**Kick-off: ball robot with a cart**

Schools and families who teach coding with ball robots want to use them in larger projects, with a phone as a moving camera or a brick model on board. We will sell a set, a see-through ball robot driven from a tablet, and a toy cart that goes and turns with it.

**The ball**
- 73 mm outside, to fit the ramps and covers that schools own. Children must see the drive at work.
- 2 m/s on its own; it sets off in any direction from a standstill.
- One hour of play per charge. The charging base is a separate project and will follow this design.
- It gets rinsed under the tap.

**The cart**
- Carries a phone upright: 59 mm wide, 12 mm thick, 125 mm tall, 200 g.
- Takes common toy bricks (studs 4.8 mm across, 1.7 mm high, 8 mm pitch), also where the phone goes when there is none.
- An eight-year-old puts the ball in and takes it out without tools.

**The set**
- At most 220 x 135 x 90 mm and 320 g, without phone.
- Indoor floors; it passes over cables and door strips 8 mm high.
- Survives falls of 0.75 m onto a hard floor.
- EN 71 and EN 62115 for toys, IEC 62133 for any cells.

**Business**
- 50,000 sets a year.
- Ex-works cost of at most 30 euros a set, packing excluded.

We are a mid-sized toy maker with our own assembly hall. As usual in the trade, our suppliers cover sheet metal, springs, printed circuits, machining, plastics, castings, rubber, wire goods, fasteners, textiles, wood and printed prototypes.

---

## What the ball can pull

Nothing may pass through a ball that is rinsed, so whatever drives it must push off its own weight inside. I estimate 181 g for the ball and 95 g for the cart. Of the ball, about 0.12 kg can hang 14 mm under the centre. Swung level, it gives 0.12 x 9.81 x 14 = 16.5 N mm, or 0.45 N at the floor. A stronger motor only tumbles the chassis. The cart must therefore roll easily, and the phone must load the ball as little as possible.

## Who drives, and where the weight goes

| Choice | Option | At the brief's limits | Verdict |
|---|---|---|---|
| Cart | own motors, cells and radio | a second drive to pay for | loses on the 30 euros |
| | towed by the ball | no wiring | chosen |
| Ball | weight on an axle fixed in the shell | must roll in a curve to steer | can't set off in any direction |
| | two wheels running inside the shell | turns on the spot | chosen |
| Phone | over the ball | (2.0 + 0.47) N x 0.22 x 36.5 = 20 N mm of rubbing | more than 16.5 |
| | just ahead of a rear axle | about 6 N mm in all | chosen |
| Charging | contacts in the shell | two leak paths, and the ball must be aligned | loses |
| | coil at the bottom of the chassis | gravity aligns it | chosen |

The 0.47 N is half the cart's weight; 0.22 is the friction that I assume between dome and ball. The phone's middle stands about 6.5 mm ahead of the axle, so the ball carries only 2 x 6.5/108 = 0.12 N of it. Seat friction is then 0.59 x 0.22 x 36.5 = 4.7 N mm, and the rear wheels add about 1.

## A dome that holds a ball with no axle

The ball rolls every way, so the cart can only cage it. A dome rests on it through a thin keel, cut to a radius of 37.5 mm against the ball's 36.5. Rollers on top would save some of the 4.7 N mm, but the drive can carry that load (9.6 of 12.9 N mm, at the assumed friction), so they aren't worth their cost.

When the ball brakes, two fins stop it from behind. They end 3 mm above its centre, so they push almost level and hardly lift the dome.

Below the equator, a roller in each side lobe keeps the ball in when the cart is lifted. The lobes spring apart to let it through. I estimate a hold of 3.5 N against the ball's weight of 1.8 N.

The lobes end 9.3 mm above the floor and the phone holder 13 mm.

## Two wheels inside a sphere

The drive axles lie 10 mm under the centre and the tyres meet the shell at a radius of 10 mm, so a wheel turns (10 + 10)/10 = 2 times per turn of the ball. At 2 m/s that is 1,050 rpm.

- **Motor:** a brushed 130-size motor runs free at 13,000 rpm and gives 0.7 N mm at best efficiency. Direct drive would leave 2 x 0.7/10 x 20 = 2.8 N mm at the ball, too little to tow. One spur stage, 51 to 10 teeth of module 0.4, runs the motor at 5,340 rpm.
- **Torque:** 0.7 x 5.1 x 0.9 = 3.2 N mm per wheel, or 12.9 N mm at the ball. Towing the phone takes about 6 and the wheel bearings an estimated 3.6.
- **Heading:** driven against each other, the wheels turn the chassis with 2 x 0.32 N x 27.7 mm = 18 N mm.
- **Grip:** a sprung bridge presses two idlers on the shell above. Its spring of 0.55 mm wire gives 0.41 N/mm x 4.3 mm = 1.8 N. With the chassis' weight, each tyre bears on the shell with (1.8 + 1.2)/2/sin 35.8° = 2.6 N. Rated drive needs 0.32 N, a friction of 0.12; with the spring alone it needs 0.21. Silicone on polycarbonate gives more.

The motors lie side by side, one pointing each way, so the drive is the same twice, half a turn apart. Drive wheels and idlers run plastic on greased steel, a 2.6 mm journal in a 2.8 mm bore.

## One casting with three jobs

The weight belongs below the motors, where they also need a clamp and the coil a seat. A steel disc would need a separate clamp. A zinc die casting is weight, clamp and coil seat in one, which serves the cost. A ferrite disc keeps the coil's field out of the metal.

## Materials and processes at 50,000 sets

| Pieces | Material | Process | What it asks of the shape |
|---|---|---|---|
| Body, phone holder, cover, roller brackets | ABS | injection moulded | draft; windows taper inward so that one slide per side draws |
| Shell halves | clear PC | injection moulded, ultrasonically welded | even wall of 2.3 mm, a melting ridge |
| Chassis, cell cover, idler bridge | clear PC | injection moulded | walls near 1.2 mm |
| Rear, drive and idler wheels, rollers | acetal | injection moulded | bores that a core pin can form |
| Tyres | silicone | compression moulded | plain bore with flats |
| Axle and shoulder pins | C10C steel, nickelled | cold headed, knurled | stepped shanks |
| Pinions | brass | turned, hobbed | open at both ends |
| Ballast | zinc | die cast | tapered wings |
| Spring | stainless 304 | coiled | closed ends |
| Boards | FR4 | etched, reflowed | – |

Bought: motors, encoder magnets, two 350 mAh pouch cells, a 30 mm receiving coil, connectors, foam pads, five screws and a washer.

## Leads that never twist

All electrics ride on the chassis, so no slip ring is needed. Each motor has a six-core lead for power and encoder. Motor, cell and coil plugs enter keyed sockets from below at the board's rim. A key on the chassis stands in a notch of the board, so it fits one way only.

## Building it, and what can't be reopened

1. Motors go into the chassis from below; the ballast is screwed over them.
2. Drive wheels are greased and pinned on.
3. Cells, their cover and the board go in from above; the plugs follow, the cells' last.
4. Spring and bridge slide on the mast; a screw and washer hold them.
5. The ball is tested, closed and welded.
6. On the cart, the holder snaps in, the rear wheels are pinned and the roller brackets cemented.

The cart's owner can take out ball and cover. The welded ball can't be serviced: worn cells mean a new ball. That is the price of the seal, and it stays open: from February 2027 EU Regulation 2023/1542 asks that portable cells can be replaced, so a screwed joint with a gasket must take the weld's place. Even the exemption for washable appliances asks that a professional can replace the cells.

## Against the brief

| Target | Verdict |
|---|---|
| Ball 73 mm, see-through | met: 2 x 36.5 mm, in clear polycarbonate |
| 2 m/s | met by calculation: motor at 5,340 of 13,000 rpm |
| Any direction from standstill | met: the drive turns on the spot |
| One hour | to be tested; if the average stays at 2 W, 0.7 Ah x 3.7 V/2 W = 1.3 h |
| Rinsing | to be tested; rests on the weld |
| Phone size | met by calculation: the slot is nominally 59.5 x 12.5 mm at its floor, which leaves the phone 0.5 mm each way. The holder's front and back walls are 1.6 mm for this; at 1.8 mm the slot would be 12.5 - 2 x 0.2 = 12.1 mm, and moulding tolerances might pinch a 12 mm phone |
| Phone of 200 g | to be tested: about 9.6 of 12.9 N mm, with the friction assumed above |
| Bricks | met in size: studs of 4.8 x 1.7 mm at 8 mm pitch on crown, fenders and cover; their grip is to be tested |
| Ball in and out by hand | to be tested |
| 220 x 135 x 90 mm | met: about 195 x 119 x 82 |
| 320 g | met: 276 g estimated |
| 8 mm obstacles | missed from a standstill: the cart clears them by 1.3 mm, but the ball needs 2.25 N x 22.8 mm = 51 N mm to climb, against 16.5; with a run-up, to be tested. The rear wheels stick too: they need 0.47 x 18.3/17 = 0.51 N of pull, or 2.5 N with the phone, against 0.45. To climb from rest, the weight would have to hang 51/(0.12 x 9.81) = 43 mm under the centre, outside the ball, so the instructions show children how to back off and take a run-up, since the ball can't tell a strip from a wall or a foot; before release the buyer must say whether that will do |
| Indoor floors | to be tested: the sums leave out a carpet's drag |
| 0.75 m falls | to be tested |
| EN 71, EN 62115, IEC 62133 | to be tested |
| 30 euros | not costed, so open until quotes and assembly time are summed; served by the towed cart, brushed motors, one-piece body and three-job casting |

Nothing in the model lets the ball climb a strip from rest.

Weak spots:
- The lobes' hold on the ball is sensitive to tolerances; its least and greatest force must be worked out from them.
- The phone holder's 1.6 mm walls give its snap only (1.6/1.8)³ = 0.70 of the stiffness that 1.8 mm would. It must stay in the body when the cover is pulled out with about 6 N, which is to be tested; if it doesn't, its 0.65 mm barbs must grow.
- The keel is about 2 mm thick at the crown, as thick as the skin, and may leave a sink mark; it must be thinned there to about 1.2 mm.
- The motor plugs are rated at 1 A, exactly the motor driver's limit. The cells' plug, rated at 2 A, can see 2 x 1 + 0.07 = 2.07 A. The driver's limit must come down.
- The coil lies 7.9 mm above the ball's lowest point, which the charging base must bridge.
- Polycarbonate under pressed pins, screws and grease may crack; it needs an ageing test.

design.py (build123d, millimetres) builds the pieces and their assembly, and ends with product, the parts list, where each made piece names the folder of its shop programs. Its other words: bodies: what moves as one, the first standing still; joins: how the copies of a body hold; joints: a tree, each at 0 in the pose drawn; holds_by: the pair that keeps a setting, or hand, or load; stops: copies that meet at the end of a range; couples: gears, screws, belts and cables; followers: pushed along until they touch; rolls: how it runs on the floor; springs: their two ends; cables: drawn only; order: each copy with the way it comes from, and how far; show: about six seconds of the product at work; comes_out: pulls right out; along: threaded on before the wire is fixed; planet: wheels on a carrier; limbs: a latch, tab or flap that bends as part of its piece; carries: the load of its use; yearly: how many are made in a year; spec: the ratings, loads, sizes and flows of such a product; drives: what moves each axis; tools: tool points with their payload. Part 1 of 2:

FILE: design.py
"""The nose points to -y; the ball's centre stands over the origin."""
import collections
import functools
import math

from build123d import *


# ---------------------------------------------------------------- ball and brick standard
BALL_R = 36.5
STUD_D, STUD_H, STUD_PITCH = 4.8, 1.7, 8  # studs of the usual toy brick

# ---------------------------------------------------------------- cart body
WALL = 2
DRAFT, SHUT_OFF = 1.5, 3.5
RIB, RIB_DRAFT = 1.2, 0.5  # a rib's thickness at its free edge
EDGE_R = 0.8  # round the windows and the bay
CROWN_Z, FENDER_Z = 79.5, 52.6
CROWN_STUDS_Y, CROWN_STUDS_Z = 0.5, 79.9  # the top of the skin between them, where a brick lands
# Rows that guide the skin: y, half width on the floor, height, width and height of the shoulder, lean of the side.
# The first and last rows lie under the rim.
HULL = [
    (-63, 9, 10, 6, 5, 2), (-58, 9, 10, 6, 5, 2), (-53, 9, 10, 6, 5, 2),
    (-51.5, 10, 20, 7, 11, 4), (-49.5, 15.5, 43, 11, 24, 5), (-44, 23.5, 60, 17, 32, 4), (-34, 32.5, 70.5, 26, 39, 3),  # nose
    (-20, 40, 79, 33, 45, 2.5), (-6, 43, 80, 34, 45, 2), (8, 43.5, 80, 34, 45, 2), (22, 45, 78.5, 32, 40, 3),  # dome
    (38, 47, 73, 27, 35, 4), (54, 50.5, 65, 24, 28, 6), (66, 54, 59.5, 22, 24, 8), (74, 56.5, 57, 21, 24, 8),  # arms
    (80, 57.5, 56, 21, 27, 4), (85, 58, 54, 14, 20, 2), (90, 58, 52.6, 7.5, 11, 2),  # blend into the fenders
    (96, 58, 52.2, 4, 5.5, 2), (102, 58, FENDER_Z, 3.5, 3.5, 2), (112, 58, FENDER_Z, 3.5, 3.5, 2), (120, 58, FENDER_Z, 3.5, 3.5, 2),
    (125.5, 58, FENDER_Z, 3.5, 4, 2), (129.5, 58, 50, 3.5, 5, 2), (137, 58, 43, 3.5, 7, 2), (141.5, 58, 33, 3.5, 10, 2),  # fenders' tails
    (145, 58, 21, 4, 11, 2), (150, 58, 12, 5, 8, 2), (156, 58, 9, 6, 6, 2), (162, 58, 9, 6, 6, 2),
]
# The lower edge, seen from the side: y, z, corner radius.
RIM = [(-21.4, 23.9, 6), (5.9, -5.3, 11.7), (11.2, 38.3, 5), (40, 35.8, 150), (72, 28.8, 150), (111, 17.3, 20)]
RIM_NOSE, RIM_TAIL = (-80, 22.7), (175, 36.5)
# Windows: the point that their walls taper to, so that a side slide draws; then corners as x, y, z, bulge of the side that follows, corner radius;
# then the share of the way to that point which is left uncut.
WINDOWS = [
    ((0, -2.5, 59.5), [(38, 3.5, 54.5, 1.3, 2), (12, -28.5, 71.5, 2.2, 1.5), (11.5, -5, 78.5, -0.8, 2)], 0.75),
    ((0, -19.5, 55), [(35, -15, 54, 0.5, 1.5), (16, -42, 51, 0.9, 2), (12.5, -34, 66, 1.4, 2.5)], 0.75),
    ((0, -15, 45), [(38.5, -8, 48, 3, 1.5), (20, -44, 30.5, 0.6, 1.5), (17, -44, 43.5, -0.3, 2.5)], 0.75),
    ((-15, 28, 49), [(45.5, 56, 41.5, 0.5, 2.5), (41.5, 22, 46.5, 1, 4), (33, 17.5, 64.5, 2.6, 2)], 0.92),  # in the arm
]
BAY = [(18, 25, 16), (29.5, 40, 40), (33.5, 74, 60), (33.5, 104, 5)]  # the open bay between the arms: x, y, corner radius
TAIL_Y, TAIL_X, TAIL_R = 113, 45, 3  # the notch between the fenders
FENDER_WALL_Y = 90  # the inner wall of the wheel well begins here
FENDER_FLAT_X, FENDER_LEAN = 57.7, 2  # the fender's flat side, on the floor; it meets the skin in an arch
STRIPE = [(-56, 18), (-44, 13), (-34, 9.5), (-22, 6.5), (-12, 5)]  # outer edge of the two sunk stripes down the nose: y, x
STRIPE_GAP, STRIPE_DEEP = 2.6, 0.2
# Crossbeam that carries the phone holder
BEAM_X, BEAM_FOOT, BEAM_TOP = 34, 35, 21
BEAM_FRONT, BEAM_BACK = [(84.8, 33), (85.2, 48.2), (87.1, 48.5)], [(112.3, 50), (112.5, 33)]  # y, z: apron and ledge; back wall
BEAM_ROOM_FRONT, BEAM_ROOM_BACK = [(86.8, 30), (87.2, 46.3), (88.7, 46.8)], [(111.5, 48), (112.1, 30)]
CHEEK_Y, CHEEK_Z, CHEEK_X = 94.5, 43, 32.8  # centre of the arch, and its inner face
CHEEK = [(36.2, 19.4, 2.5), (38, 11.5, 4), (45, 8, 0)]  # x, radius of the arch, blend
BOSS_D, BOSS_X, BOSS_BLEND = 9.2, 59.7, 0.9
# Ribs inside the dome that the ball bears on; ribs, fins and rollers leave room for a sphere of 75
SEAT_PLAY, CROWN_PLAY = 1, 0.1
KEEL_Y, SIDE_RIB_X, SIDE_RIB_Z = 3, 36.5, 27
# Two fins stop the ball behind, so near its equator that it can't wedge under them: angle behind the pole, inner and outer radius, lower end
FIN_ANGLE, FIN_R, FIN_Z, FIN_T = 45, (25, 40), 39.5, 1.4
FIN_RISE = 1.2  # their seat lies higher than the ball, so that only their lower ends touch it
LOBE_SEAT_X, LOBE_SEAT_Z, GUIDE_X = 40.2, 15, 39.2  # flat seat and two guides for the roller bracket

# ---------------------------------------------------------------- rear wheels and lobe rollers
AXLE_Y, WHEEL_R, TRACK = 108, 25, 101.6
WHEEL_W, WHEEL_WEB, WHEEL_DISC_R, WHEEL_RIM_R, HUB_D, HUB_L = 5.2, 2.2, 20.3, 21.3, 7, 7.7
AXLE_D, AXLE_L, AXLE_HEAD_D, AXLE_HEAD_H, AXLE_KNURL = 3, 15, 4.8, 1, (-3, -0.4)  # the knurl, DIN 82 RAA 0.5, rises to 3.25 and holds the pin in the boss
AXLE_PILOT_D, AXLE_PILOT_L = 2.8, 4  # the pin's end slides in the inner wall, so that the walls spring back off the hub after pressing
AXLE_SEAT_X = BOSS_X - AXLE_HEAD_H - 0.1
# Shoulder pins of the small wheels: the stem, knurled to 2.1, passes the wheel's bore freely and is pressed in up to the journal's shoulder
STEM_D, STEM_L, JOURNAL_D, SHORT_JOURNAL, LONG_JOURNAL, PIN_HEAD_D, PIN_HEAD_H = 2, 6, 2.6, 2.7, 11, 4, 0.8
BORE_PLAY, AXLE_GRIP, PIN_GRIP, END_FLOAT = 0.2, 0.05, 0.01, 0.4  # running bores; the pins' seats, which their knurls bite into; on a journal
THRUST_GAP = 0.05  # the shell pushes the ball's wheels inward, so they are drawn on their thrust faces, but for the grease
ROLLER_D, ROLLER_W, ROLLER_X, ROLLER_Z, ROLLER_TILT = 8, 3.2, 34.3, 12.2, 20
ROLLER_SEAT = PIN_HEAD_H + 0.1 - ROLLER_W / 2  # floor of the recess for its pin's head
BRACKET_W, BRACKET_BOSS, BRACKET_TONGUE, BRACKET_FOOT = 5, 4.4, 1.6, (ROLLER_W + END_FLOAT) / 2

# ---------------------------------------------------------------- phone holder and its cover
HOLDER_Y, HOLDER_Z, HOLDER_LEAN = 100, 58.8, 5  # middle of the slot's mouth; it leans back
HOLDER_W, HOLDER_T, HOLDER_H, HOLDER_WALL, HOLDER_FACE, HOLDER_DRAFT = 64, 16.6, 46, 1.8, 1.6, 0.6  # the slot takes a phone of 59 x 12; its front and back walls (face) are thinner, to leave play
HOLDER_FLANGE, HOLDER_FLANGE_H, HOLDER_PLAY = 1.2, 1.4, 0.15
HOLDER_WINDOW_TOP = -27
FRONT_WINDOWS, BACK_WINDOW, END_WINDOW = [(-26.3, -17.3), (-12.6, 12.6), (17.3, 26.3)], 38, 10.2
BARB, BARB_H, BARB_W, BARB_X = 0.65, 3, 8, 9
COVER_STUDS, COVER_T, LEG_GAP, LEG_L, LEG_WALL, LEG_PLAY = (8, 2), 1.6, 20.2, 41.5, 1.3, 0.25
LEG_X, LEG_Y = HOLDER_W / 2 - HOLDER_WALL - LEG_PLAY, HOLDER_T / 2 - HOLDER_FACE - LEG_PLAY
# A tongue between the cover's legs clicks its nub into a small window in the holder's back, and lets go at about 6 N
TONGUE_W, TONGUE_L, NUB, NUB_W, CATCH_Z = 6, 15.5, 0.8, 4, -11

# ---------------------------------------------------------------- ball robot, measured from the ball's centre
SHELL_WALL, SHELL_LIP, SHELL_LIP_H, SHELL_LIP_PLAY = 2.3, 1.05, 1.6, 0.08
WELD_RIDGE_W, WELD_RIDGE_H = 0.45, 0.35  # the energy director, which melts away in the weld
INNER_R = BALL_R - SHELL_WALL
FRAME, FRAME_DRAFT = 1.2, 0.5  # wall of the clear frames
SCREW_D, SCREW_L, PILOT_D, CLEAR_D = 2.2, 6.5, 1.85, 2.5  # thread-forming screws
WASHER_D, WASHER_BORE, WASHER_T = 6, 2.7, 0.5
# Gears: one spur stage of 51 to 10. The shift frees the pinion from undercut, and its tips are turned down to leave a land of 0.15
MODULE, PINION_TEETH, GEAR_TEETH, SHIFT = 0.4, 10, 51, 0.42
PINION_TIP_D, GEAR_TIP_D, PINION_BACKLASH, GEAR_BACKLASH = 5.05, MODULE * (GEAR_TEETH + 2 - 2 * SHIFT), 0.03, 0.08
CENTRES, MESH_ANGLE = MODULE * (PINION_TEETH + GEAR_TEETH) / 2, 33
DRIVE_Z, GEAR_X, GEAR_W, PINION_X, PINION_W, PINION_BORE, PINION_LEAD_IN = -10, 18.5, 3.5, 18, 4.5, 2, 0.2
MOTOR_Y, MOTOR_Z = CENTRES * math.cos(math.radians(MESH_ANGLE)), DRIVE_Z - CENTRES * math.sin(math.radians(MESH_ANGLE))
# Drive wheel, from the gear's inner face
THRUST_H, THRUST_R, DRIVE_HUB_R, TYRE_Z, TYRE_W, TYRE_SEAT_R, TYRE_FLATS, TYRE_STRETCH, DRIVE_W = 0.6, 2, 2.5, 5.7, 4.4, 7.8, 14.4, 0.5, 11
TREAD_R, TYRE_R = 10, 10.8  # where the tread meets the shell; over all
TREAD_SQUEEZE = 0.3  # what the tread's flattening and the bore's play give under weight and spring, so that the chassis hangs as drawn
HUB_BORE_L = LONG_JOURNAL - END_FLOAT  # of drive wheels and idlers
DRIVE_SEAT, KEEL_X = HUB_BORE_L - THRUST_H, GEAR_X - THRUST_H - THRUST_GAP
# Motor of the 130 size, in the build whose plastic end cap stands 0.5 inside the can, with a rear shaft
MOTOR_X, CAN_D, CAN_FLATS, CAN_L, CAP_L, CAP_STEP = 13.5, 20.1, 15.1, 20, 5, 0.5
MOTOR_L = CAN_L + CAP_L
SHAFT_D, SHAFT_FRONT, SHAFT_REAR, MOTOR_BOSS_D, MOTOR_BOSS_H = 2, 9, 5.7, 6.1, 1.6
KNURL_D, KNURL_W, KNURL_Z = 2.08, 0.25, (5, 8.5)  # four ridges on the shaft, which bite into the pinion
TAB_X, TAB_W, TAB_T, TAB_L = 6.6, 2, 0.4, 3
TAB_SLOT = (TAB_T + 0.4, TAB_W + 0.6)
# Encoder
MAGNET_D, MAGNET_BORE, MAGNET_T, MAGNET_GAP = 12, 1.98, 2, 3.4
ENCODER_R, ENCODER_FLATS, ENCODER_T, ENCODER_HOLE, ENCODER_TAB = 9.5, 14.4, 1, 6.3, (15, 0.2)
ENCODER_PADS = (12.6, 3.7)  # middle of the six wire pads
# Cells and their tray
CELL_L, CELL_W, CELL_T, CELL_BOARD_L, CELL_Y, TAPE_T = 31.5, 20, 6.5, 4.5, 11.3, 0.2
TRAY_X, TRAY_Y, TRAY_FOOT, TRAY_TOP, TRAY_SPINE = 17.5, 22.9, -8.5, 0.1, 1.7  # the spine between the cells carries the mast
TRAY_FLOOR = TRAY_FOOT + FRAME
LEAD_X, LEAD_NOTCH_W = -13.5, 3.6  # the cells' leads pass the spine and the rear wall here
POST_Y, POST_D, POST_NECK_D, LUG_W = 24.2, 4.8, 4.4, 6.8
CRADLE_Y, KEEL_W, KEEL_FOOT = 21.9, 4.2, -12.6
GLIDE_R, GLIDE_W, GLIDE_GAP = 5, 1.6, 1  # fore and aft; they meet the shell first, in a knock
# Ballast, which also clamps the motors
MOTOR_PLAY = 0.2
BALLAST_TOP, BALLAST_FOOT, BALLAST_R, BALLAST_SPHERE = MOTOR_Z - CAN_FLATS / 2 - MOTOR_PLAY, -27.3, 21, 32.8  # in a fall its rim lands on the shell before the coil does
WING_W, WING_Y, EAR_T, EAR_R = 9, 21.7, 1.7, 3.45
RIDGE_X, RIDGE_Z, BLOCK_W, BLOCK_L = 11, -21, 3.7, 10  # weight between the motors and ahead of each
PAD_L, PAD_W, PAD_T, PAD_POCKET = 6, 8, 1.8, 1  # foam, squeezed by a third: it keeps each motor up in its cradles
# Flat receiver coil, lowest in the ball; its ferrite disc lies between it and all metal
COIL_D, COIL_BORE, COIL_H, FERRITE_D, FERRITE_T, FERRITE_HOLE = 30, 18, 0.8, 33, 0.5, 4
COIL_LEAD_ANGLE, COIL_NOTCH_W = -66, 2.4
# Main board; a key on the chassis stands in a notch of its rim
BOARD_D, BOARD_T, BOARD_Z, BOARD_HOLE = 63, 1.2, 1.5, 9.2
KEY_W, KEY_Y, KEY_TOP = 2, (28.8, 31.2), 3.5
PITCH = 2  # of the encoder's wire pads
# Keyed connectors under the board's rim, to the sizes of JST's ZH and PH series
Series = collections.namedtuple("Series", "pitch end front back height mated floor hole")  # end, front and back: from the pins to the socket's outside
ZH, PH = Series(1.5, 1.5, 1.3, 2.2, 4.5, 5.6, 0.6, 0.73), Series(2, 1.95, 1.7, 2.8, 6, 8, 1.15, 0.75)
CONNECTORS = {"motor": (ZH, 6, -1), "cell": (PH, 3, 1), "coil": (PH, 2, 1)}  # series, ways, side of the post
SOCKET_X, SOCKET_Y, SOCKET_WALL, CONTACT_D, TAIL_L = 4, 23.5, 0.5, 0.5, 3  # the corner nearest the middle
# Spring post, bridge and idlers
SPRING_Z, BRIDGE_Z, BRIDGE_TRAVEL, MAST_TOP = 4.5, 12.2, 1, 19.4
MAST_FOOT_D, MAST_STEP_D, MAST_D, MAST_FLATS, MAST_CORE_D = 8.6, 7, 5.6, 4.6, 4.4
SPRING_D, SPRING_WIRE, SPRING_COILS, SPRING_FREE = 8.4, 0.55, 4, 12  # 1.8 N as fitted
BRIDGE_W, BRIDGE_WEB, BRIDGE_HUB_D, BRIDGE_HUB_H, BRIDGE_BOSS_D, BRIDGE_BOSS_L, GUSSET_H = 10, 1.4, 10, 6, 4.6, 7, 9
BUMPER_GAP = 0.6  # the bridge's hub runs on up to the shell, and takes a fall on the top side straight to the mast
IDLER_X, IDLER_Z, IDLER_R, IDLER_W, IDLER_WEB = 15.2, 14.5, 8.5, 3, 2  # the hub is so long that the shell's push passes through it
BRIDGE_X = IDLER_X - THRUST_GAP


def sin(degrees):
    return math.sin(math.radians(degrees))


def cos(degrees):
    return math.cos(math.radians(degrees))


def tan(degrees):
    return math.tan(math.radians(degrees))


def polygon(points, plane=Plane.XY):
    """A face through points (u, v) or (u, v, corner radius)."""
    with BuildSketch() as outline:
        with BuildLine():
            Polyline(*[p[:2] for p in points], close=True)
        make_face()
        for p in points:
            if len(p) > 2 and p[2]:
                fillet(outline.vertices().sort_by_distance(p[:2])[0], p[2])
    face = outline.sketch.face()
    return plane * (face if face.normal_at().Z > 0 else -face)


def both_sides(points):
    """Half an outline at +x, and its mirror image."""
    return [*points, *((-p[0], *p[1:]) for p in reversed(points))]


def turned(points, axis=Axis.Z, plane=Plane.XZ):
    """The solid of a profile (radius, height[, corner radius]) turned about z."""
    with BuildPart() as solid:
        revolve(polygon(points, plane), axis)
    return solid.part


def tapered(x, y, z0, z1, draft=DRAFT, radius=0):
    """A block over the spans x and y at z0, which narrows by the draft on its way to z1."""
    def level(z, less):
        left, right, front, back = x[0] + less, x[1] - less, y[0] + less, y[1] - less
        return polygon([(a, b, radius) for a, b in ((left, front), (right, front), (right, back), (left, back))], Plane.XY.offset(z))
    with BuildPart() as block:
        loft([level(z0, 0), level(z1, abs(z1 - z0) * tan(draft))], ruled=True)
    return block.part


def span(width, middle=0):
    return middle - width / 2, middle + width / 2


def and_mirror(shape, plane=Plane.YZ):
    return [shape, shape.mirror(plane)]


# ================================================================ cart body
def blend(points, steps):
    """Points on the smooth curve (a uniform cubic B-spline) that the given points guide."""
    guide = [2 * points[0] - points[1], *points, 2 * points[-1] - points[-2]]
    curve = []
    for i in range((len(points) - 1) * steps + 1):
        k = min(i // steps, len(points) - 2)
        t = i / steps - k
        a, b, c, d = guide[k:k + 4]
        curve.append((a * (1 - t) ** 3 + b * (3 * t**3 - 6 * t**2 + 4) + c * (3 * t + 3 * t**2 - 3 * t**3 + 1) + d * t**3) / 6)
    return curve


def hull_section(y, half, top, wide, high, lean):
    """Guide points across the hull: up the side, over the elliptic shoulder, along the top and down again."""
    foot, flat = top - high, half - top * tan(lean) - wide
    whole = 90 + math.degrees(flat / wide)  # angles past 90 run on along the flat top
    step = min(22.5, whole / 6.5)
    side = [(half - z * tan(lean), z) for z in (0, max(foot - high * math.radians(step), foot / 2))]
    for angle in (*(k * step for k in range(6)), (5 * step + 2 * whole) / 3):
        z = foot + high * sin(min(angle, 90))
        side.append((half - z * tan(lean) - wide * (1 - cos(min(angle, 90)) + math.radians(max(angle - 90, 0))), z))
    return [Vector(x, y, z) for x, z in both_sides(side)]


@functools.cache
def hull(depth=0):
    """Dome, arms and fenders as one lofted solid, taken so deep under the skin."""
    rails = [blend(list(rail), 2) for rail in zip(*(hull_section(*row) for row in HULL))]
    rows = [blend(list(section), 2) for section in zip(*rails)]
    sections = []
    for i, row in enumerate(rows):
        points = []
        for j, point in enumerate(row):
            across = row[min(j + 1, len(row) - 1)] - row[max(j - 1, 0)]
            along = rows[min(i + 1, len(rows) - 1)][j] - rows[max(i - 1, 0)][j]
            if i in (0, len(rows) - 1):
                along = Vector(0, 1, 0)
            points.append(point + across.cross(along).normalized() * depth)
        sections.append(Wire([Edge.make_spline(points, parameters=list(range(len(points)))), Edge.make_line(points[-1], points[0])]))
    return Solid.make_loft(sections)


@functools.cache
def under_rim():
    """All that lies below the body's lower edge."""
    with BuildPart() as below:
        extrude(polygon([RIM_NOSE, *RIM, RIM_TAIL, (RIM_TAIL[0], -25), (RIM_NOSE[0], -25)], Plane.YZ), 90, both=True)
    return below.part


def window(apex, corners, uncut):
    """The cut for a three-cornered window: a cone through its outline."""
    first, second, third = (Vector(corner[:3]) for corner in corners)
    plane = Plane(first, second - first, (second - first).cross(third - first))
    flat = [tuple(plane.to_local_coords(point))[:2] for point in (first, second, third)]
    with BuildSketch(plane) as outline:
        with BuildLine():
            for start, end, corner in zip(flat, flat[1:] + flat[:1], corners):
                SagittaArc(start, end, -corner[3])
        make_face()
        for point, corner in zip(flat, corners):
            fillet(outline.vertices().sort_by_distance(point)[0], corner[4])
    with BuildPart() as cut:
        loft([outline.sketch.face().scale(size, about=apex) for size in (uncut, 1.5)], ruled=True)
    return cut.part


def bay():
    """The cut that opens the back between the arms."""
    plan = polygon(both_sides(BAY))
    with BuildPart() as cut:
        loft([Pos(0, 0, z) * plan.scale(size, about=plan.center()) for z, size in ((BEAM_FOOT - 3, 0.97), (CROWN_Z + 3, 1.04))], ruled=True)
    return cut.part


def tail_notch(grow, draft):
    """The gap between the fenders, behind the crossbeam."""
    return tapered(span(2 * (TAIL_X + grow)), (TAIL_Y - grow, 170), FENDER_Z + 1, 5, draft, TAIL_R + grow)


def cheek():
    """The rounded arch at the end of the crossbeam, flaring into the arm."""
    with BuildPart() as arch:
        with Locations((0, CHEEK_Y, CHEEK_Z)):
            add(turned([(CHEEK_X - 2, 0), (CHEEK_X - 2, CHEEK[0][1]), *CHEEK, (CHEEK[-1][0], 0)], Axis.X, Plane.XY).rotate(Axis.X, -90))
        add(tapered((CHEEK_X - 0.5, 60), (70, TAIL_Y - 0.6), BEAM_FOOT - 1, 65, 1), mode=Mode.INTERSECT)
    return arch.part


def fender_side():
    return Plane((FENDER_FLAT_X, 0, 0), z_dir=(cos(FENDER_LEAN), 0, sin(FENDER_LEAN)))


def stripe():
    """What one sunk stripe takes out of the nose."""
    with BuildSketch(Plane.XY.offset(20)) as plan:
        with BuildLine():
            edge = Spline(*[(x, y) for y, x in STRIPE])
            Polyline(edge @ 1, (STRIPE_GAP / 2, STRIPE[-1][0]), (STRIPE_GAP / 2, STRIPE[0][0]), edge @ 0)
        make_face()
    with BuildPart() as sunk:
        extrude(plan.sketch, 65, dir=(0, 0, 1))
        add(hull(STRIPE_DEEP), mode=Mode.SUBTRACT)
    return sunk.part


def stud():
    """A brick stud; its root is sunk into the face that it stands on."""
    return turned([(0, -0.8), (STUD_D / 2, -0.8), (STUD_D / 2, STUD_H, 0.3), (0, STUD_H)])


def on_axle(side):
    """The frame of a rear wheel: z runs outward along the axle from the body's middle."""
    return Location((0, AXLE_Y, WHEEL_R), (0, 90 * side, 0))


def axle_hole():
    """Recess for the pin's head, its seat in the boss, and the guide for its pilot in the inner wall."""
    seat, r, recess = AXLE_SEAT_X, (AXLE_D - AXLE_GRIP) / 2, AXLE_HEAD_D / 2 + 0.2
    return on_axle(1) * turned([(0, TAIL_X - 2), (r, TAIL_X - 2), (r, seat - 0.3), (r + 0.3, seat), (recess, seat), (recess + 0.1, BOSS_X + 1), (0, BOSS_X + 1)])


@functools.cache
def body_outside():
    """The +x half of the body as a solid, with its openings sunk in as pockets."""
    with BuildPart() as solid:
        add(hull())
        add(under_rim(), mode=Mode.SUBTRACT)
        split(bisect_by=Plane.YZ)
        add([*(window(*w) for w in WINDOWS), bay()], mode=Mode.SUBTRACT)
        skin = solid.faces().filter_by(GeomType.BSPLINE).sort_by(SortBy.AREA)[-1]
        around_bay = skin.outer_wire().edges().filter_by(lambda e: (e @ 0.5).X > 0.1 and (e @ 0.5).Z > FENDER_Z - 1)
        fillet([*around_bay, *(edge for hole in skin.inner_wires() for edge in hole.edges())], EDGE_R)
        add(tail_notch(0, 1), mode=Mode.SUBTRACT)
        split(bisect_by=fender_side(), keep=Keep.BOTTOM)
        add(crossbeam())
        add(stripe(), mode=Mode.SUBTRACT)
        crown = [Pos(STUD_PITCH / 2, y, CROWN_STUDS_Z) * stud() for y in span(STUD_PITCH, CROWN_STUDS_Y)]
        fender = [Pos(TRACK / 2, AXLE_Y + k * STUD_PITCH, FENDER_Z) * stud() for k in (-1, 0, 1)]
        add([*crown, *fender, on_axle(1) * turned([(0, BOSS_X - 4), (BOSS_D / 2, BOSS_X - 4), (BOSS_D / 2, BOSS_X, 1.2), (0, BOSS_X)])])
        fillet(solid.faces().filter_by(fender_side())[0].inner_wires().edges(), BOSS_BLEND)
        add(holder_slot(), mode=Mode.SUBTRACT)
    return solid.part


def holder_place():
    return Location((0, HOLDER_Y, HOLDER_Z), (-HOLDER_LEAN, 0, 0))


def beam_top(width, depth):
    """The corners (y, z) of a face that lies so deep under the holder's flange."""
    corners = [(holder_place() * Pos(0, y, -HOLDER_FLANGE_H - depth)).position for y in span(width)]
    return [(p.Y, p.Z) for p in corners]


def crossbeam():
    front, back = beam_top(BEAM_TOP, 0)
    with BuildPart() as beam:
        extrude(polygon([*BEAM_FRONT, front, (*back, 1.2), *BEAM_BACK], Plane.YZ), BEAM_X)
        add(cheek())
    return beam.part


def holder_slot():
    """The mouth that the holder snaps into; it flares by more than it leans."""
    neck, flare = HOLDER_T / 2 + HOLDER_PLAY, tan(HOLDER_LEAN + 1)
    section = both_sides([(neck - 2 * flare, -HOLDER_FLANGE_H - WALL - 2), (neck + (HOLDER_FLANGE_H + WALL) * flare, 0)])
    with BuildPart() as slot:
        extrude(polygon(section, Plane.YZ), HOLDER_W / 2 + HOLDER_PLAY, both=True)
    return holder_place() * slot.part


def cage_ribs():
    """A keel in the nose and a rib at the pole, cut to the ball's seat; a fin behind the pole; a seat and guides for the roller bracket."""
    def rib(x, y, foot, top=CROWN_Z + 2):
        return tapered(x, y, foot, top, -RIB_DRAFT)
    seat = BALL_R + SEAT_PLAY
    with BuildPart() as fin:
        add(rib(FIN_R, span(FIN_T), FIN_Z).rotate(Axis.Z, FIN_ANGLE))
        with Locations((0, 0, BALL_R + FIN_RISE)):
            Sphere(seat, mode=Mode.SUBTRACT)
    with BuildPart() as ribs:
        add([rib(span(RIB), (-60, KEEL_Y), SIDE_RIB_Z), rib((SIDE_RIB_X, 50), span(RIB), SIDE_RIB_Z, 60)])
        with BuildSketch(Plane.XZ) as way:
            with BuildLine():
                arc = CenterArc((0, BALL_R - SEAT_PLAY + CROWN_PLAY), seat, 2, 88)
                Polyline(arc @ 1, (0, 0), (seat + 1.3, 0), arc @ 0)
            make_face()
        add(revolve(way.sketch, Axis.Z, mode=Mode.PRIVATE).rotate(Axis.Z, 180), mode=Mode.SUBTRACT)
        add([fin.part, rib((LOBE_SEAT_X, 50), span(BRACKET_W + 1.6), LOBE_SEAT_Z, 56)])
        add([rib((GUIDE_X, 50), span(RIB, y), SIDE_RIB_Z - 7, 57) for y in span(BRACKET_W + RIB + 0.4)])
    return ribs.part


@functools.cache
def body_room():
    """The room inside the body, less the walls and ribs that hang into its +x half."""
    with BuildPart() as beam_walls:
        add(tapered(span(2 * (BEAM_X + WALL + 0.4)), (70, TAIL_Y), CROWN_Z - 15, BEAM_FOOT, 1))
        add(tapered(span(2 * TAIL_X), (BEAM_FRONT[0][0] - 5, 130), CROWN_Z - 14, BEAM_FOOT - 1, SHUT_OFF), mode=Mode.INTERSECT)
    with BuildPart() as beam_ends:  # the room reaches into each cheek, but for its rear corner
        add([tapered(span(2 * BEAM_X + 0.6), (70, AXLE_Y - 2), 29, 60, 1), tapered(span(2 * BEAM_X - 1.4), (70, 130), 29, 60, 1)])
    with BuildPart() as beam_room:
        extrude(polygon([*BEAM_ROOM_FRONT, *beam_top(BEAM_TOP - 2.2, WALL), *BEAM_ROOM_BACK], Plane.YZ), BEAM_X + 1, both=True)
        add(beam_ends.part, mode=Mode.INTERSECT)
    with BuildPart() as well_wall:
        add(tail_notch(WALL + 0.1, 0.7))
        add(tapered(span(2 * TAIL_X - 2.6), (TAIL_Y - 5, TAIL_Y + 6), 0, BEAM_FOOT - 0.5, 3), mode=Mode.SUBTRACT)  # the back wall ends high
        add(tapered((TAIL_X - 0.4, TAIL_X + WALL + 0.1), (FENDER_WALL_Y, TAIL_Y + 5), FENDER_Z + 1, 5, 0.7))
    with BuildPart() as room:
        add(hull(WALL))
        add([beam_walls.part, cage_ribs()], mode=Mode.SUBTRACT)
        add(beam_room.part)
        add(well_wall.part, mode=Mode.SUBTRACT)
    return room.part


@functools.cache
def body_half():
    with BuildPart() as half:
        add(body_outside())
        add([body_room(), axle_hole()], mode=Mode.SUBTRACT)
    return half.part


def make_body():
    with BuildPart() as body:
        add(body_half())
        mirror(about=Plane.YZ)
    return body.part


# ================================================================ the cart's other pieces
def holder_floor(rise=0):
    """The plane of the holder's underside, or one so far above it; it is level on the cart."""
    return Plane((0, 0, rise - HOLDER_H), (1, 0, 0), (0, -sin(HOLDER_LEAN), cos(HOLDER_LEAN)))


def holder_room(top=1):
    """The slot inside the holder."""
    more = 2 * top * tan(HOLDER_DRAFT)
    across, deep = HOLDER_W + more - 2 * HOLDER_WALL, HOLDER_T + more - 2 * HOLDER_FACE
    return tapered(span(across), span(deep), top, -HOLDER_H, HOLDER_DRAFT, 0.8).split(holder_floor(HOLDER_WALL))


def holder_windows():
    """The cuts for the windows in its front, its back and its two ends, down to the floor, and for the one that takes the cover's nub."""
    def cut(x, y, sill=-HOLDER_H):
        return tapered(x, y, sill, HOLDER_WINDOW_TOP, 0).split(holder_floor(HOLDER_WALL))
    back_sill = HOLDER_WALL - HOLDER_H + HOLDER_T / 2 * tan(HOLDER_LEAN)
    return [*(cut(x, (-HOLDER_T, -HOLDER_T / 4)) for x in FRONT_WINDOWS),
            cut(span(BACK_WINDOW), (HOLDER_T / 4, HOLDER_T), back_sill), cut(span(HOLDER_W + 2), span(END_WINDOW)),
            tapered(span(NUB_W + 1.6), (HOLDER_T / 4, HOLDER_T), CATCH_Z, -TONGUE_L - 0.5, 0)]


def make_holder():
    ledge = -HOLDER_FLANGE_H - WALL - 0.1
    with BuildPart() as holder:
        add(tapered(span(HOLDER_W), span(HOLDER_T), 0, -HOLDER_H - 2, HOLDER_DRAFT, 2.4))
        split(bisect_by=holder_floor())
        fillet(holder.faces().sort_by(Axis.Z)[0].edges(), 1.2)
        with BuildSketch():
            RectangleRounded(HOLDER_W + 0.6, HOLDER_T + 2 * HOLDER_FLANGE, 1.5)
        extrude(amount=-HOLDER_FLANGE_H)
        barb = both_sides([(HOLDER_T / 2 + BARB, ledge), (HOLDER_T / 2 + BARB, ledge - 0.5), (HOLDER_T / 2 - 0.3, ledge - BARB_H)])
        for x in span(2 * BARB_X):
            extrude(polygon(barb, Plane.YZ.offset(x)), BARB_W / 2, both=True)
        add([holder_room(), *holder_windows()], mode=Mode.SUBTRACT)
    return holder.part


def leg_pocket():
    """Cores the +x leg out from behind"""
    across = (LEG_GAP / 2 + LEG_WALL - 0.1, LEG_X - LEG_WALL - 0.2)
    return tapered(across, (LEG_WALL - LEG_L, -0.05), -LEG_Y - 1, LEG_Y - LEG_WALL - 0.3, 0.6, 0.5).rotate(Axis.X, 90)


def tongue():
    """The cover's catch: a long ramp leads its nub in, and one of 45 degrees holds it."""
    wall, lintel = HOLDER_T / 2 - HOLDER_FACE + CATCH_Z * tan(HOLDER_DRAFT), CATCH_Z - 0.05
    nub = [(wall - 0.5, lintel + 0.5), (wall + NUB, lintel - NUB), (wall + NUB, lintel - NUB - 0.5), (wall - 0.5, 0.3 - TONGUE_L)]
    with BuildPart() as catch:
        add(tapered(span(TONGUE_W), (LEG_Y - LEG_WALL - 0.1, LEG_Y), 0, -TONGUE_L, HOLDER_DRAFT))
        extrude(polygon(nub, Plane.YZ), NUB_W / 2, both=True)
    return catch.part


def make_cover():
    """A plate of 2 x 8 studs on two legs, which stand in the holder when no phone does."""
    with BuildPart() as leg:
        add(tapered((LEG_GAP / 2 - 0.3, LEG_X), span(2 * LEG_Y), 0, -LEG_L, HOLDER_DRAFT, 1.2))
        fillet(leg.faces().sort_by(Axis.Z)[0].edges(), 1.15)
        add(leg_pocket(), mode=Mode.SUBTRACT)
    with BuildPart() as cover:
        with BuildSketch():
            RectangleRounded(COVER_STUDS[0] * STUD_PITCH - 0.2, COVER_STUDS[1] * STUD_PITCH - 0.2, 0.5)
        extrude(amount=COVER_T)
        with Locations((0, 0, COVER_T)), GridLocations(STUD_PITCH, STUD_PITCH, *COVER_STUDS):
            add(stud())
        add([*and_mirror(leg.part), tongue()])
    return cover.part


def make_rear_wheel():
    bore = (AXLE_D + BORE_PLAY) / 2
    half = [(bore, HUB_L / 2 - 0.3), (bore + 0.3, HUB_L / 2), (HUB_D / 2 - 0.5, HUB_L / 2), (HUB_D / 2, WHEEL_WEB / 2, 0.6),
            (WHEEL_DISC_R, WHEEL_WEB / 2, 0.3), (WHEEL_RIM_R, WHEEL_W / 2, 0.4), (WHEEL_R, WHEEL_W / 2 - 0.6, 2)]
    return turned([*half, *((p[0], -p[1], *p[2:]) for p in reversed(half))])


def pin_profile(d, length, head_d, head_h):
    """A headed pin: its head bears on z = 0, its shank points down."""
    return [(0, -length), (d / 2 - 0.3, -length), (d / 2, 0.5 - length), (d / 2, 0), (head_d / 2, 0), (head_d / 2, head_h - 0.2), (head_d / 2 - 0.25, head_h), (0, head_h)]


def axle_pin_profile():
    """A headed pin whose shank tapers down to the pilot."""
    point, head = pin_profile(AXLE_PILOT_D, AXLE_L, AXLE_HEAD_D, AXLE_HEAD_H)[:3], pin_profile(AXLE_D, AXLE_L - AXLE_PILOT_L, AXLE_HEAD_D, AXLE_HEAD_H)[2:]
    return [*point, (AXLE_PILOT_D / 2, AXLE_PILOT_L - AXLE_L), *head]


def make_axle_pin():
    return turned(axle_pin_profile())


def shoulder_pin_profile(journal):
    """A headed pin whose shank steps down from the journal to the stem."""
    point, head = pin_profile(STEM_D, journal + STEM_L, PIN_HEAD_D, PIN_HEAD_H)[:3], pin_profile(JOURNAL_D, journal, PIN_HEAD_D, PIN_HEAD_H)[3:]
    return [*point, (STEM_D / 2, -journal), (JOURNAL_D / 2, -journal), *head]


def make_short_pin():
    return turned(shoulder_pin_profile(SHORT_JOURNAL))


def make_long_pin():
    return turned(shoulder_pin_profile(LONG_JOURNAL))


def pin_hole():
    """The seat of a pin's stem, down from z = 0. Its mouth is only broken, to leave the shoulder a face; the pin's point leads in."""
    r, depth = (STEM_D - PIN_GRIP) / 2, STEM_L + 0.4
    return turned([(0, -depth), (r, -depth), (r, -0.1), (r + 0.1, 0), (r + 0.1, 0.5), (0, 0.5)])


def running_bore(foot, seat, top):
    """Profile points, from top to foot, of a bore that runs on a pin's journal, with a recess for the pin's head."""
    r, recess = (JOURNAL_D + BORE_PLAY) / 2, PIN_HEAD_D / 2 + 0.2
    return [(recess + 0.05, top), (recess, seat), (r + 0.2, seat), (r, seat - 0.2), (r, foot)]


def make_roller():
    half = ROLLER_W / 2
    return turned([(ROLLER_D / 2, half, 1.4), (ROLLER_D / 2, -half, 1.4), *((r, -z) for r, z in running_bore(-half, -ROLLER_SEAT, half))])


def roller_place():
    """The frame of the roller in the +x lobe; its axis leans outward."""
    return Location((ROLLER_X, 0, ROLLER_Z), (0, ROLLER_TILT, 0))


def bracket_hole():
    return Location((0, 0, BRACKET_FOOT), (180, 0, 0)) * pin_hole()


def make_roller_bracket():
    """A boss for the roller's pin, along z, and a tongue that is cemented to the seat in the lobe."""
    def on_cart(x, z):
        p = (roller_place().inverse() * Pos(x, 0, z)).position
        return p.X, p.Z
    half, top, back = BRACKET_BOSS / 2, BRACKET_FOOT + STEM_L + 1.5, LOBE_SEAT_X - 0.03
    lean = (SIDE_RIB_Z - LOBE_SEAT_Z) * tan(RIB_DRAFT)
    tongue = [(*on_cart(back, LOBE_SEAT_Z + 2), 1), on_cart(back - lean, SIDE_RIB_Z), on_cart(back - BRACKET_TONGUE, SIDE_RIB_Z),
              (*on_cart(back - BRACKET_TONGUE - 0.2, ROLLER_Z + top * cos(ROLLER_TILT) - 0.3), 0.5)]
    with BuildPart() as bracket:
        extrude(polygon([(-half, BRACKET_FOOT), (half, BRACKET_FOOT), *tongue, (-half, top, 0.8)], Plane.XZ), BRACKET_W / 2, both=True)
        add(bracket_hole(), mode=Mode.SUBTRACT)
    return bracket.part


# ================================================================ ball robot
def shell_half(step):
    """A hemisphere toward +z. step: the points of its rim, from the inner wall out."""
    with BuildPart() as half:
        with BuildSketch(Plane.XZ):
            with BuildLine():
                rise = math.degrees(math.asin(max(step[0][1], 0) / INNER_R))
                inner, outer = CenterArc((0, 0), INNER_R, rise, 90 - rise), CenterArc((0, 0), BALL_R, 0, 90)
                Polyline(inner @ 0, *step[bool(rise):], outer @ 0)
                Line(inner @ 1, outer @ 1)
            make_face()
        revolve(axis=Axis.Z)
    return half.part


def make_left_shell():
    """Its inner lip centres the other half. The ridge on its rim is the energy director, drawn as moulded."""
    lip = INNER_R + SHELL_LIP
    middle = (lip + SHELL_LIP_PLAY + BALL_R) / 2
    ridge = [(middle - WELD_RIDGE_W / 2, 0), (middle, -WELD_RIDGE_H), (middle + WELD_RIDGE_W / 2, 0)]
    return shell_half([(INNER_R, -SHELL_LIP_H), (lip - 0.3, -SHELL_LIP_H), (lip, 0.3 - SHELL_LIP_H), (lip, 0), *ridge])


def make_right_shell():
    lip = INNER_R + SHELL_LIP + SHELL_LIP_PLAY
    return shell_half([(INNER_R, SHELL_LIP_H + 0.05), (lip, SHELL_LIP_H + 0.05), (lip, 0)])


def flatted(d, flats):
    """A circle with two flats, which face along y."""
    with BuildSketch() as outline:
        Circle(d / 2)
        Rectangle(d + 1, flats, mode=Mode.INTERSECT)
    return outline.sketch.face()


def gear_outline(teeth, shift, tip_d, backlash):
    """Involute teeth of 20 degrees; one points along +x."""
    pitch = MODULE * teeth / 2
    base, tip, root = pitch * cos(20), tip_d / 2, pitch - MODULE * (1.25 - shift)

    def flank(r):
        pressure = math.acos(min(base / r, 1))
        half = (MODULE * (math.pi / 2 + 2 * shift * tan(20)) - backlash) / (2 * pitch)
        return math.degrees(half + tan(20) - math.radians(20) - math.tan(pressure) + pressure)

    def polar(r, angle):
        return r * cos(angle), r * sin(angle)
    start, step = max(base, root), 360 / teeth
    radii = [start + (tip - start) * k for k in (0, 0.25, 0.6, 1)]
    with BuildLine() as tooth:
        for side in (-1, 1):
            Spline(*[polar(r, side * flank(r)) for r in radii])
            if root < base:
                Line(polar(root, side * flank(base)), polar(base, side * flank(base)))
        ThreePointArc(*[polar(tip, side * flank(tip)) for side in (-1, 0, 1)])
        ThreePointArc(polar(root, flank(start)), polar(root, step / 2), polar(root, step - flank(start)))
    return Face(Wire([edge.rotate(Axis.Z, k * step) for k in range(teeth) for edge in tooth.edges()]))


def make_pinion():
    with BuildPart() as pinion:
        extrude(gear_outline(PINION_TEETH, SHIFT, PINION_TIP_D, PINION_BACKLASH), PINION_W, dir=(0, 0, 1))
        Hole(PINION_BORE / 2)
        chamfer(pinion.edges().filter_by(GeomType.CIRCLE).filter_by(lambda e: e.radius < KNURL_D / 2).sort_by(Axis.Z)[0], PINION_LEAD_IN)
    return pinion.part


def drive_wheel_core():
    """The ring that cores the drive wheel out from its inner face."""
    return turned([(DRIVE_HUB_R, 0), (7.6, 0), (7.5, GEAR_W), (5.9, TYRE_Z - 1), (5.7, DRIVE_W - 2.4, 0.5), (DRIVE_HUB_R + 0.2, DRIVE_W - 2, 0.5)])


def make_drive_wheel():
    """Gear, tyre seat and hub in one piece."""
    shoulder = TYRE_SEAT_R + 1.2
    with BuildPart() as seat:
        add(turned([(0, TYRE_Z), (TYRE_SEAT_R, TYRE_Z), (TYRE_SEAT_R, TYRE_Z + TYRE_W - 0.3), (TYRE_SEAT_R - 0.4, TYRE_Z + TYRE_W + 0.1), (4, DRIVE_W), (0, DRIVE_W)]))
        Box(2 * TYRE_R, TYRE_FLATS, 3 * DRIVE_W, mode=Mode.INTERSECT)  # two flats drive the tyre
    with BuildPart() as wheel:
        extrude(gear_outline(GEAR_TEETH, -SHIFT, GEAR_TIP_D, GEAR_BACKLASH), GEAR_W, dir=(0, 0, 1))
        add(turned([(0, -THRUST_H), (THRUST_R, -THRUST_H), (DRIVE_HUB_R, 0), (DRIVE_HUB_R, GEAR_W), (shoulder, GEAR_W), (shoulder - 0.1, TYRE_Z), (0, TYRE_Z)]))
        add(seat.part)
        add(drive_wheel_core(), mode=Mode.SUBTRACT)
        add(turned([(0, DRIVE_W), *running_bore(-THRUST_H, DRIVE_SEAT, DRIVE_W), (0, -THRUST_H)]), mode=Mode.SUBTRACT)
    return wheel.part


def contact(axle_z, radius):
    """Where a wheel of that radius meets the shell: its x, and the slope of the shell there."""
    slope = math.degrees(math.asin((abs(axle_z) + radius) / INNER_R))
    return INNER_R * cos(slope), slope


def make_tyre():
    """The tread is slanted to the shell, and a little rounder."""
    x, slope = contact(DRIVE_Z, TREAD_R)
    z, crown = x + TREAD_SQUEEZE - GEAR_X - TYRE_Z, 8
    centre = Vector(TREAD_R - crown * sin(slope), z - crown * cos(slope))
    shoulder = (TYRE_R, centre.Y + math.sqrt(crown**2 - (TYRE_R - centre.X) ** 2))
    toe = (centre.X + math.sqrt(crown**2 - (TYRE_W - centre.Y) ** 2), TYRE_W)
    with BuildPart() as tyre:
        with BuildSketch(Plane.XZ):
            with BuildLine():
                ThreePointArc(shoulder, (TREAD_R, z), toe)
                Polyline(toe, (0, TYRE_W), (0, 0), (TYRE_R, 0), shoulder)
            make_face()
        revolve(axis=Axis.Z)
        extrude(flatted(2 * TYRE_SEAT_R - TYRE_STRETCH, TYRE_FLATS - TYRE_STRETCH), TYRE_W, mode=Mode.SUBTRACT)
    return tyre.part


def make_motor():
    """The can's front lies on z = 0, the can at -z."""
    with BuildPart() as motor:
        extrude(flatted(CAN_D, CAN_FLATS), -CAN_L)
        fillet(motor.faces().sort_by(Axis.Z)[-1].edges(), 0.9)
        extrude(Pos(0, 0, -CAN_L) * flatted(CAN_D - 2 * CAP_STEP, CAN_FLATS - 2 * CAP_STEP), -CAP_L)
        with Locations((0, 0, -MOTOR_L / 2)):
            Cylinder(MOTOR_BOSS_D / 2, MOTOR_L + 2 * MOTOR_BOSS_H)  # the two bearings
        with Locations(*[(x, 0, -MOTOR_L - TAB_L / 2) for x in span(2 * TAB_X)]):
            Box(TAB_T, TAB_W, TAB_L)  # terminals
        Hole(SHAFT_D / 2 + 0.02)
    return motor.part


def make_motor_shaft():
    rear = -MOTOR_L - SHAFT_REAR
    with BuildPart() as shaft:
        add(turned([(0, rear), (SHAFT_D / 2 - 0.2, rear), (SHAFT_D / 2, rear + 0.2), (SHAFT_D / 2, SHAFT_FRONT - 0.2), (SHAFT_D / 2 - 0.2, SHAFT_FRONT), (0, SHAFT_FRONT)]))
        with BuildSketch(Plane.XY.offset(KNURL_Z[0])):
            Rectangle(KNURL_D, KNURL_W)
            Rectangle(KNURL_W, KNURL_D)
        extrude(amount=KNURL_Z[1] - KNURL_Z[0])
    return shaft.part


def ring(d, bore, height):
    with BuildPart() as solid:
        with BuildSketch():
            Circle(d / 2)
            Circle(bore / 2, mode=Mode.SUBTRACT)
        extrude(amount=height)
    return solid.part


def make_encoder_magnet():
    return ring(MAGNET_D, MAGNET_BORE, MAGNET_T)


def encoder_outline():
    with BuildSketch() as outline:
        add(flatted(2 * ENCODER_R, ENCODER_FLATS))
        add(polygon([(0, ENCODER_TAB[1]), (*ENCODER_TAB, 1), (ENCODER_TAB[0], ENCODER_FLATS / 2, 1), (0, ENCODER_FLATS / 2)]))
        fillet(outline.vertices().sort_by_distance((ENCODER_R, ENCODER_TAB[1]))[0], 1)
        Circle(ENCODER_HOLE / 2, mode=Mode.SUBTRACT)
    return outline.sketch.face()


def make_encoder_board():
    with BuildPart() as board:
        extrude(encoder_outline(), ENCODER_T, dir=(0, 0, 1))
        with BuildSketch():
            with GridLocations(2 * TAB_X, 0, 2, 1):
                SlotOverall(TAB_SLOT[1], TAB_SLOT[0], rotation=90)  # for the motor's terminals
        extrude(amount=ENCODER_T, mode=Mode.SUBTRACT)
    return board.part


def half_turns():
    """The drive is the same twice, the second turned by half a turn about z."""
    return [Rot(0, 0, 0), Rot(0, 0, 180)]


def on_drive_axle(x, z=DRIVE_Z):
    """A frame on the +x side whose z points outward."""
    return Location(Plane.YZ.offset(x).shift_origin((x, 0, z)))


def motor_place():
    """The motor of the left (+x) wheel; it lies ahead of the axle."""
    return Pos(0, -MOTOR_Y) * on_drive_axle(MOTOR_X, MOTOR_Z)


def motor_room(play=0.0):
    """What the frames leave free for one motor. The step behind the can stops it."""
    with BuildPart() as room:
        extrude(Pos(0, 0, 0.1) * flatted(CAN_D + 2 * play, CAN_FLATS), -CAN_L - 0.2)
        extrude(flatted(CAN_D - 2 * CAP_STEP + 2 * play, CAN_FLATS - 2 * CAP_STEP + 2 * play), -MOTOR_L - SHAFT_REAR - 2)
        Cylinder(MOTOR_BOSS_D / 2 + 0.05, 2 * SHAFT_FRONT)
    return motor_place() * room.part


def chassis_pin_holes():
    return [turn * on_drive_axle(KEEL_X) * pin_hole() for turn in half_turns()]


def glide():
    """A round-nosed fin on the chassis' +y post."""
    y = math.sqrt((INNER_R - GLIDE_GAP - GLIDE_R) ** 2 - TRAY_FOOT**2)
    with BuildPart() as drafted:
        add([tapered(span(GLIDE_W), (0, BALL_R), TRAY_FOOT, z, FRAME_DRAFT) for z in span(3 * GLIDE_R, TRAY_FOOT)])
    with BuildPart() as fin:
        with BuildSketch(Plane.YZ):
            with Locations((y, TRAY_FOOT)):
                Circle(GLIDE_R)
        extrude(amount=GLIDE_W / 2 + 0.1, both=True)
        fillet(fin.edges().filter_by(GeomType.CIRCLE), 0.7)
        add(drafted.part, mode=Mode.INTERSECT)
        split(bisect_by=Plane.XZ.offset(-POST_Y), keep=Keep.BOTTOM)
    return fin.part

def make_chassis():
    """Above: a tray for the cells, and the key for the board. Below: cradles for the motors, and the keel that holds the wheel pins."""
    def hanging(x, y, foot):
        return tapered(x, y, TRAY_FOOT, foot, FRAME_DRAFT)
    cradle_x = CAN_L - MOTOR_X + 0.1
    with BuildPart() as key:
        add(tapered(span(KEY_W), KEY_Y, TRAY_FOOT, KEY_TOP, FRAME_DRAFT))
        chamfer(key.faces().sort_by(Axis.Z)[-1].edges(), 0.4)
    with BuildPart() as under:
        for turn in half_turns():
            add(turn * hanging((cradle_x, cradle_x + FRAME + 0.3), span(2 * CRADLE_Y), MOTOR_Z))
            add(turn * hanging((MOTOR_X + 0.1, MOTOR_X + FRAME + 0.4), (-MOTOR_Y - 6, 0), MOTOR_Z))  # carries the motor's front bearing
        with Locations((0, 0, KEEL_FOOT)):
            Box(2 * cradle_x + 2 * FRAME + 2, KEEL_W, 10, align=(Align.CENTER, Align.CENTER, Align.MAX), mode=Mode.SUBTRACT)
        add([turn * hanging((cradle_x + 0.5, KEEL_X), span(KEEL_W), KEEL_FOOT + 0.2) for turn in half_turns()])
        add([turn * motor_room(0.05) for turn in half_turns()], mode=Mode.SUBTRACT)
    with BuildPart() as chassis:
        add(tapered(span(2 * TRAY_X), span(2 * TRAY_Y), TRAY_FOOT, TRAY_TOP, FRAME_DRAFT, 2))
        add([under.part, *and_mirror(glide(), Plane.XZ), key.part])
        with Locations(*[(0, y) for y in span(2 * POST_Y)]):
            add(turned([(0, MOTOR_Z), (POST_D / 2 - 0.4, MOTOR_Z), (POST_D / 2 - 0.1, MOTOR_Z + 0.3), (POST_D / 2, TRAY_FOOT), (POST_D / 2 - 0.1, TRAY_TOP),
                        (POST_NECK_D / 2, TRAY_TOP), (POST_NECK_D / 2, BOARD_Z - 0.3), (POST_NECK_D / 2 - 0.3, BOARD_Z), (0, BOARD_Z)]))
            add([Pos(0, 0, BOARD_Z) * pilot_hole(), Location((0, 0, MOTOR_Z), (180, 0, 0)) * pilot_hole()], mode=Mode.SUBTRACT)
        for turn in half_turns():
            add(turn * tapered(span(2 * (TRAY_X - FRAME)), (FRAME - TRAY_Y, -TRAY_SPINE / 2), TRAY_TOP, TRAY_FLOOR, FRAME_DRAFT, 0.8), mode=Mode.SUBTRACT)
        add(tapered(span(LEAD_NOTCH_W + 0.4, LEAD_X), (-CELL_Y, TRAY_Y + 2), TRAY_TOP + 1, TRAY_FLOOR + 1.2, 2), mode=Mode.SUBTRACT)
        add(chassis_pin_holes(), mode=Mode.SUBTRACT)
    return chassis.part


def pilot_hole(depth=SCREW_L):
    """For a thread-forming screw, down from z = 0."""
    taper = depth / 2 * tan(FRAME_DRAFT + 0.1)
    return turned([(0, -depth), (PILOT_D / 2 - taper, -depth), (PILOT_D / 2 + taper, -0.3), (SCREW_D / 2, 0), (0, 0)])


def make_pad():
    with BuildPart() as pad:
        Box(PAD_L, PAD_W, PAD_T, align=(Align.CENTER, Align.CENTER, Align.MIN))
    return pad.part


def pad_pocket():
    return tapered(span(PAD_L + 0.8), span(PAD_W + 0.8, MOTOR_Y), BALLAST_TOP, BALLAST_TOP - PAD_POCKET, 3, 0.5)


def coil_notch(z0, z1):
    """The way for the coil's leads, from its winding outward."""
    return tapered((COIL_D / 2, BALLAST_R + 2), span(COIL_NOTCH_W), z0, z1, -2).rotate(Axis.Z, COIL_LEAD_ANGLE)


def make_ballast():
    """A weight under both motors, with two wings that rise to the chassis' posts. Its rim follows the shell, and its flat underside takes the coil."""
    rim, pilot = BALLAST_R - 0.05, FERRITE_HOLE / 2 - 0.1
    front = MOTOR_X + 2 * MOTOR_PLAY
    with BuildPart() as ears:
        with BuildSketch(Plane.XY.offset(MOTOR_Z)):
            SlotCenterToCenter(2 * POST_Y, 2 * EAR_R, rotation=90)
        extrude(amount=-EAR_T)
        chamfer(ears.faces().sort_by(Axis.Z)[0].edges(), 0.4)
    with BuildPart() as upper:
        extrude(polygon(both_sides([(WING_Y - 0.3, BALLAST_TOP), (WING_Y, MOTOR_Z)]), Plane.YZ), WING_W, both=True)
        add(tapered(span(WING_W), span(2 * BALL_R), BALLAST_TOP, MOTOR_Z, SHUT_OFF), mode=Mode.INTERSECT)
        add([ears.part, tapered(span(2 * RIDGE_X), span(MOTOR_Y), BALLAST_TOP, RIDGE_Z, 2)])
        with Locations((0, 0, RIDGE_Z)):
            Box(2 * WING_W, 2 * MOTOR_Y, CAN_FLATS, align=(Align.CENTER, Align.CENTER, Align.MIN), mode=Mode.SUBTRACT)
        with BuildSketch(Plane.YZ):
            with Locations((0, MOTOR_Z)), GridLocations(2 * MOTOR_Y, 0, 2, 1):
                Circle(CAN_D / 2 + MOTOR_PLAY / 2)
        extrude(amount=MOTOR_X, both=True, mode=Mode.SUBTRACT)
    with BuildPart() as ballast:
        with BuildSketch(Plane.XZ):
            with BuildLine():
                curve = RadiusArc((rim, -math.sqrt(BALLAST_SPHERE**2 - rim**2)), (math.sqrt(BALLAST_SPHERE**2 - BALLAST_FOOT**2), BALLAST_FOOT), BALLAST_SPHERE)
                Polyline(curve @ 1, (pilot, BALLAST_FOOT), (pilot - 0.3, BALLAST_FOOT - FERRITE_T), (0, BALLAST_FOOT - FERRITE_T), (0, BALLAST_TOP), (BALLAST_R, BALLAST_TOP), curve @ 0)
            make_face()
        revolve(axis=Axis.Z)
        add(upper.part)
        for turn in half_turns():
            add(turn * tapered((front, front + BLOCK_W), (-BLOCK_L, 0), BALLAST_TOP, RIDGE_Z, 2, 0.6))
            add([turn * pad_pocket(), turn * coil_notch(BALLAST_TOP, BALLAST_FOOT)], mode=Mode.SUBTRACT)
        floor = ballast.edges().filter_by_position(Axis.Z, *span(0.1, BALLAST_TOP))
        fillet(floor.filter_by(lambda edge: abs((edge @ 0.5).X) > MOTOR_X and edge.length < BLOCK_L), 0.4)  # the blocks' feet
        with Locations(*[(0, y, MOTOR_Z) for y in span(2 * POST_Y)]):
            add(turned([(POST_D / 2, 0), (EAR_R, 0), (EAR_R, 1), (POST_D / 2 + 0.05, 1)]))  # a cup centres each post
            Hole(CLEAR_D / 2)
    return ballast.part


def make_coil():
    """The back of its ferrite lies on z = 0, the winding under it."""
    with BuildPart() as coil:
        add(Pos(0, 0, -FERRITE_T) * ring(FERRITE_D, FERRITE_HOLE, FERRITE_T))
        add(coil_notch(0, -FERRITE_T), mode=Mode.SUBTRACT)
        add(Pos(0, 0, -FERRITE_T - COIL_H) * ring(COIL_D - 0.2, COIL_BORE, COIL_H))
    return coil.part


def make_cell():
    """It lies on its tape at z = 0; its protection board and leads are at +x."""
    with BuildPart() as cell:
        with Locations((-CELL_BOARD_L / 2, 0, TAPE_T + CELL_T / 2)):
            Box(CELL_L - CELL_BOARD_L, CELL_W, CELL_T)
        fillet(cell.edges().filter_by(Axis.X), 0.3 * CELL_T)
        with Locations(((CELL_L - CELL_BOARD_L) / 2, 0, TAPE_T + CELL_T / 2)):
            Box(CELL_BOARD_L, CELL_W - 1.5, 3.6)
        with Locations((-CELL_BOARD_L / 2, 0, TAPE_T / 2)):
            Box(CELL_L - 8, CELL_W - 5, TAPE_T)
    return cell.part


def socket_length(kind):
    series, ways, _ = CONNECTORS[kind]
    return (ways - 1) * series.pitch + 2 * series.end


def socket_place(kind):
    """The frame of a connector under the board's front rim: the middle of its pins, with z down and its key outward."""
    series, _, side = CONNECTORS[kind]
    return Location((side * (SOCKET_X + socket_length(kind) / 2), -SOCKET_Y - series.back, BOARD_Z), (180, 0, 0))


def socket_pins(kind):
    """Where its pins stand (x, y), from pin 1 on."""
    series, ways, _ = CONNECTORS[kind]
    middle = socket_place(kind).position
    return [(middle.X + (k - (ways - 1) / 2) * series.pitch, middle.Y) for k in range(ways)]


def plug_nose(kind):
    """What enters the socket: a block that lies round the pins, and the key that runs in the socket's slot."""
    series, ways, _ = CONNECTORS[kind]
    with BuildPart() as nose:
        add(tapered(span(socket_length(kind) - 2 * SOCKET_WALL), (SOCKET_WALL - series.back, series.front - SOCKET_WALL), series.floor, series.height, 0))
        add(tapered(span((ways - 1) * series.pitch - 0.8), (0, series.front), series.height / 3, series.height, 0))
    return nose.part


def socket(kind):
    series, ways, _ = CONNECTORS[kind]
    with BuildPart() as header:
        add(tapered(span(socket_length(kind)), (-series.back, series.front), 0, series.height, 0))
        add(plug_nose(kind), mode=Mode.SUBTRACT)
        with Locations((0, 0, -TAIL_L)), GridLocations(series.pitch, 0, ways, 1):
            Cylinder(CONTACT_D / 2, TAIL_L + series.height - 1, align=(Align.CENTER, Align.CENTER, Align.MIN))
    return header.part


def plug(kind):
    series, ways, _ = CONNECTORS[kind]
    with BuildPart() as housing:
        add([plug_nose(kind), tapered(span(socket_length(kind)), (-series.back, series.front), series.height, series.mated, 0)])
        with GridLocations(series.pitch, 0, ways, 1):
            Hole(CONTACT_D / 2)
    return housing.part


def make_motor_socket():
    return socket("motor")


def make_motor_plug():
    return plug("motor")


def make_cell_socket():
    return socket("cell")


def make_cell_plug():
    return plug("cell")


def make_coil_socket():
    return socket("coil")


def make_coil_plug():
    return plug("coil")
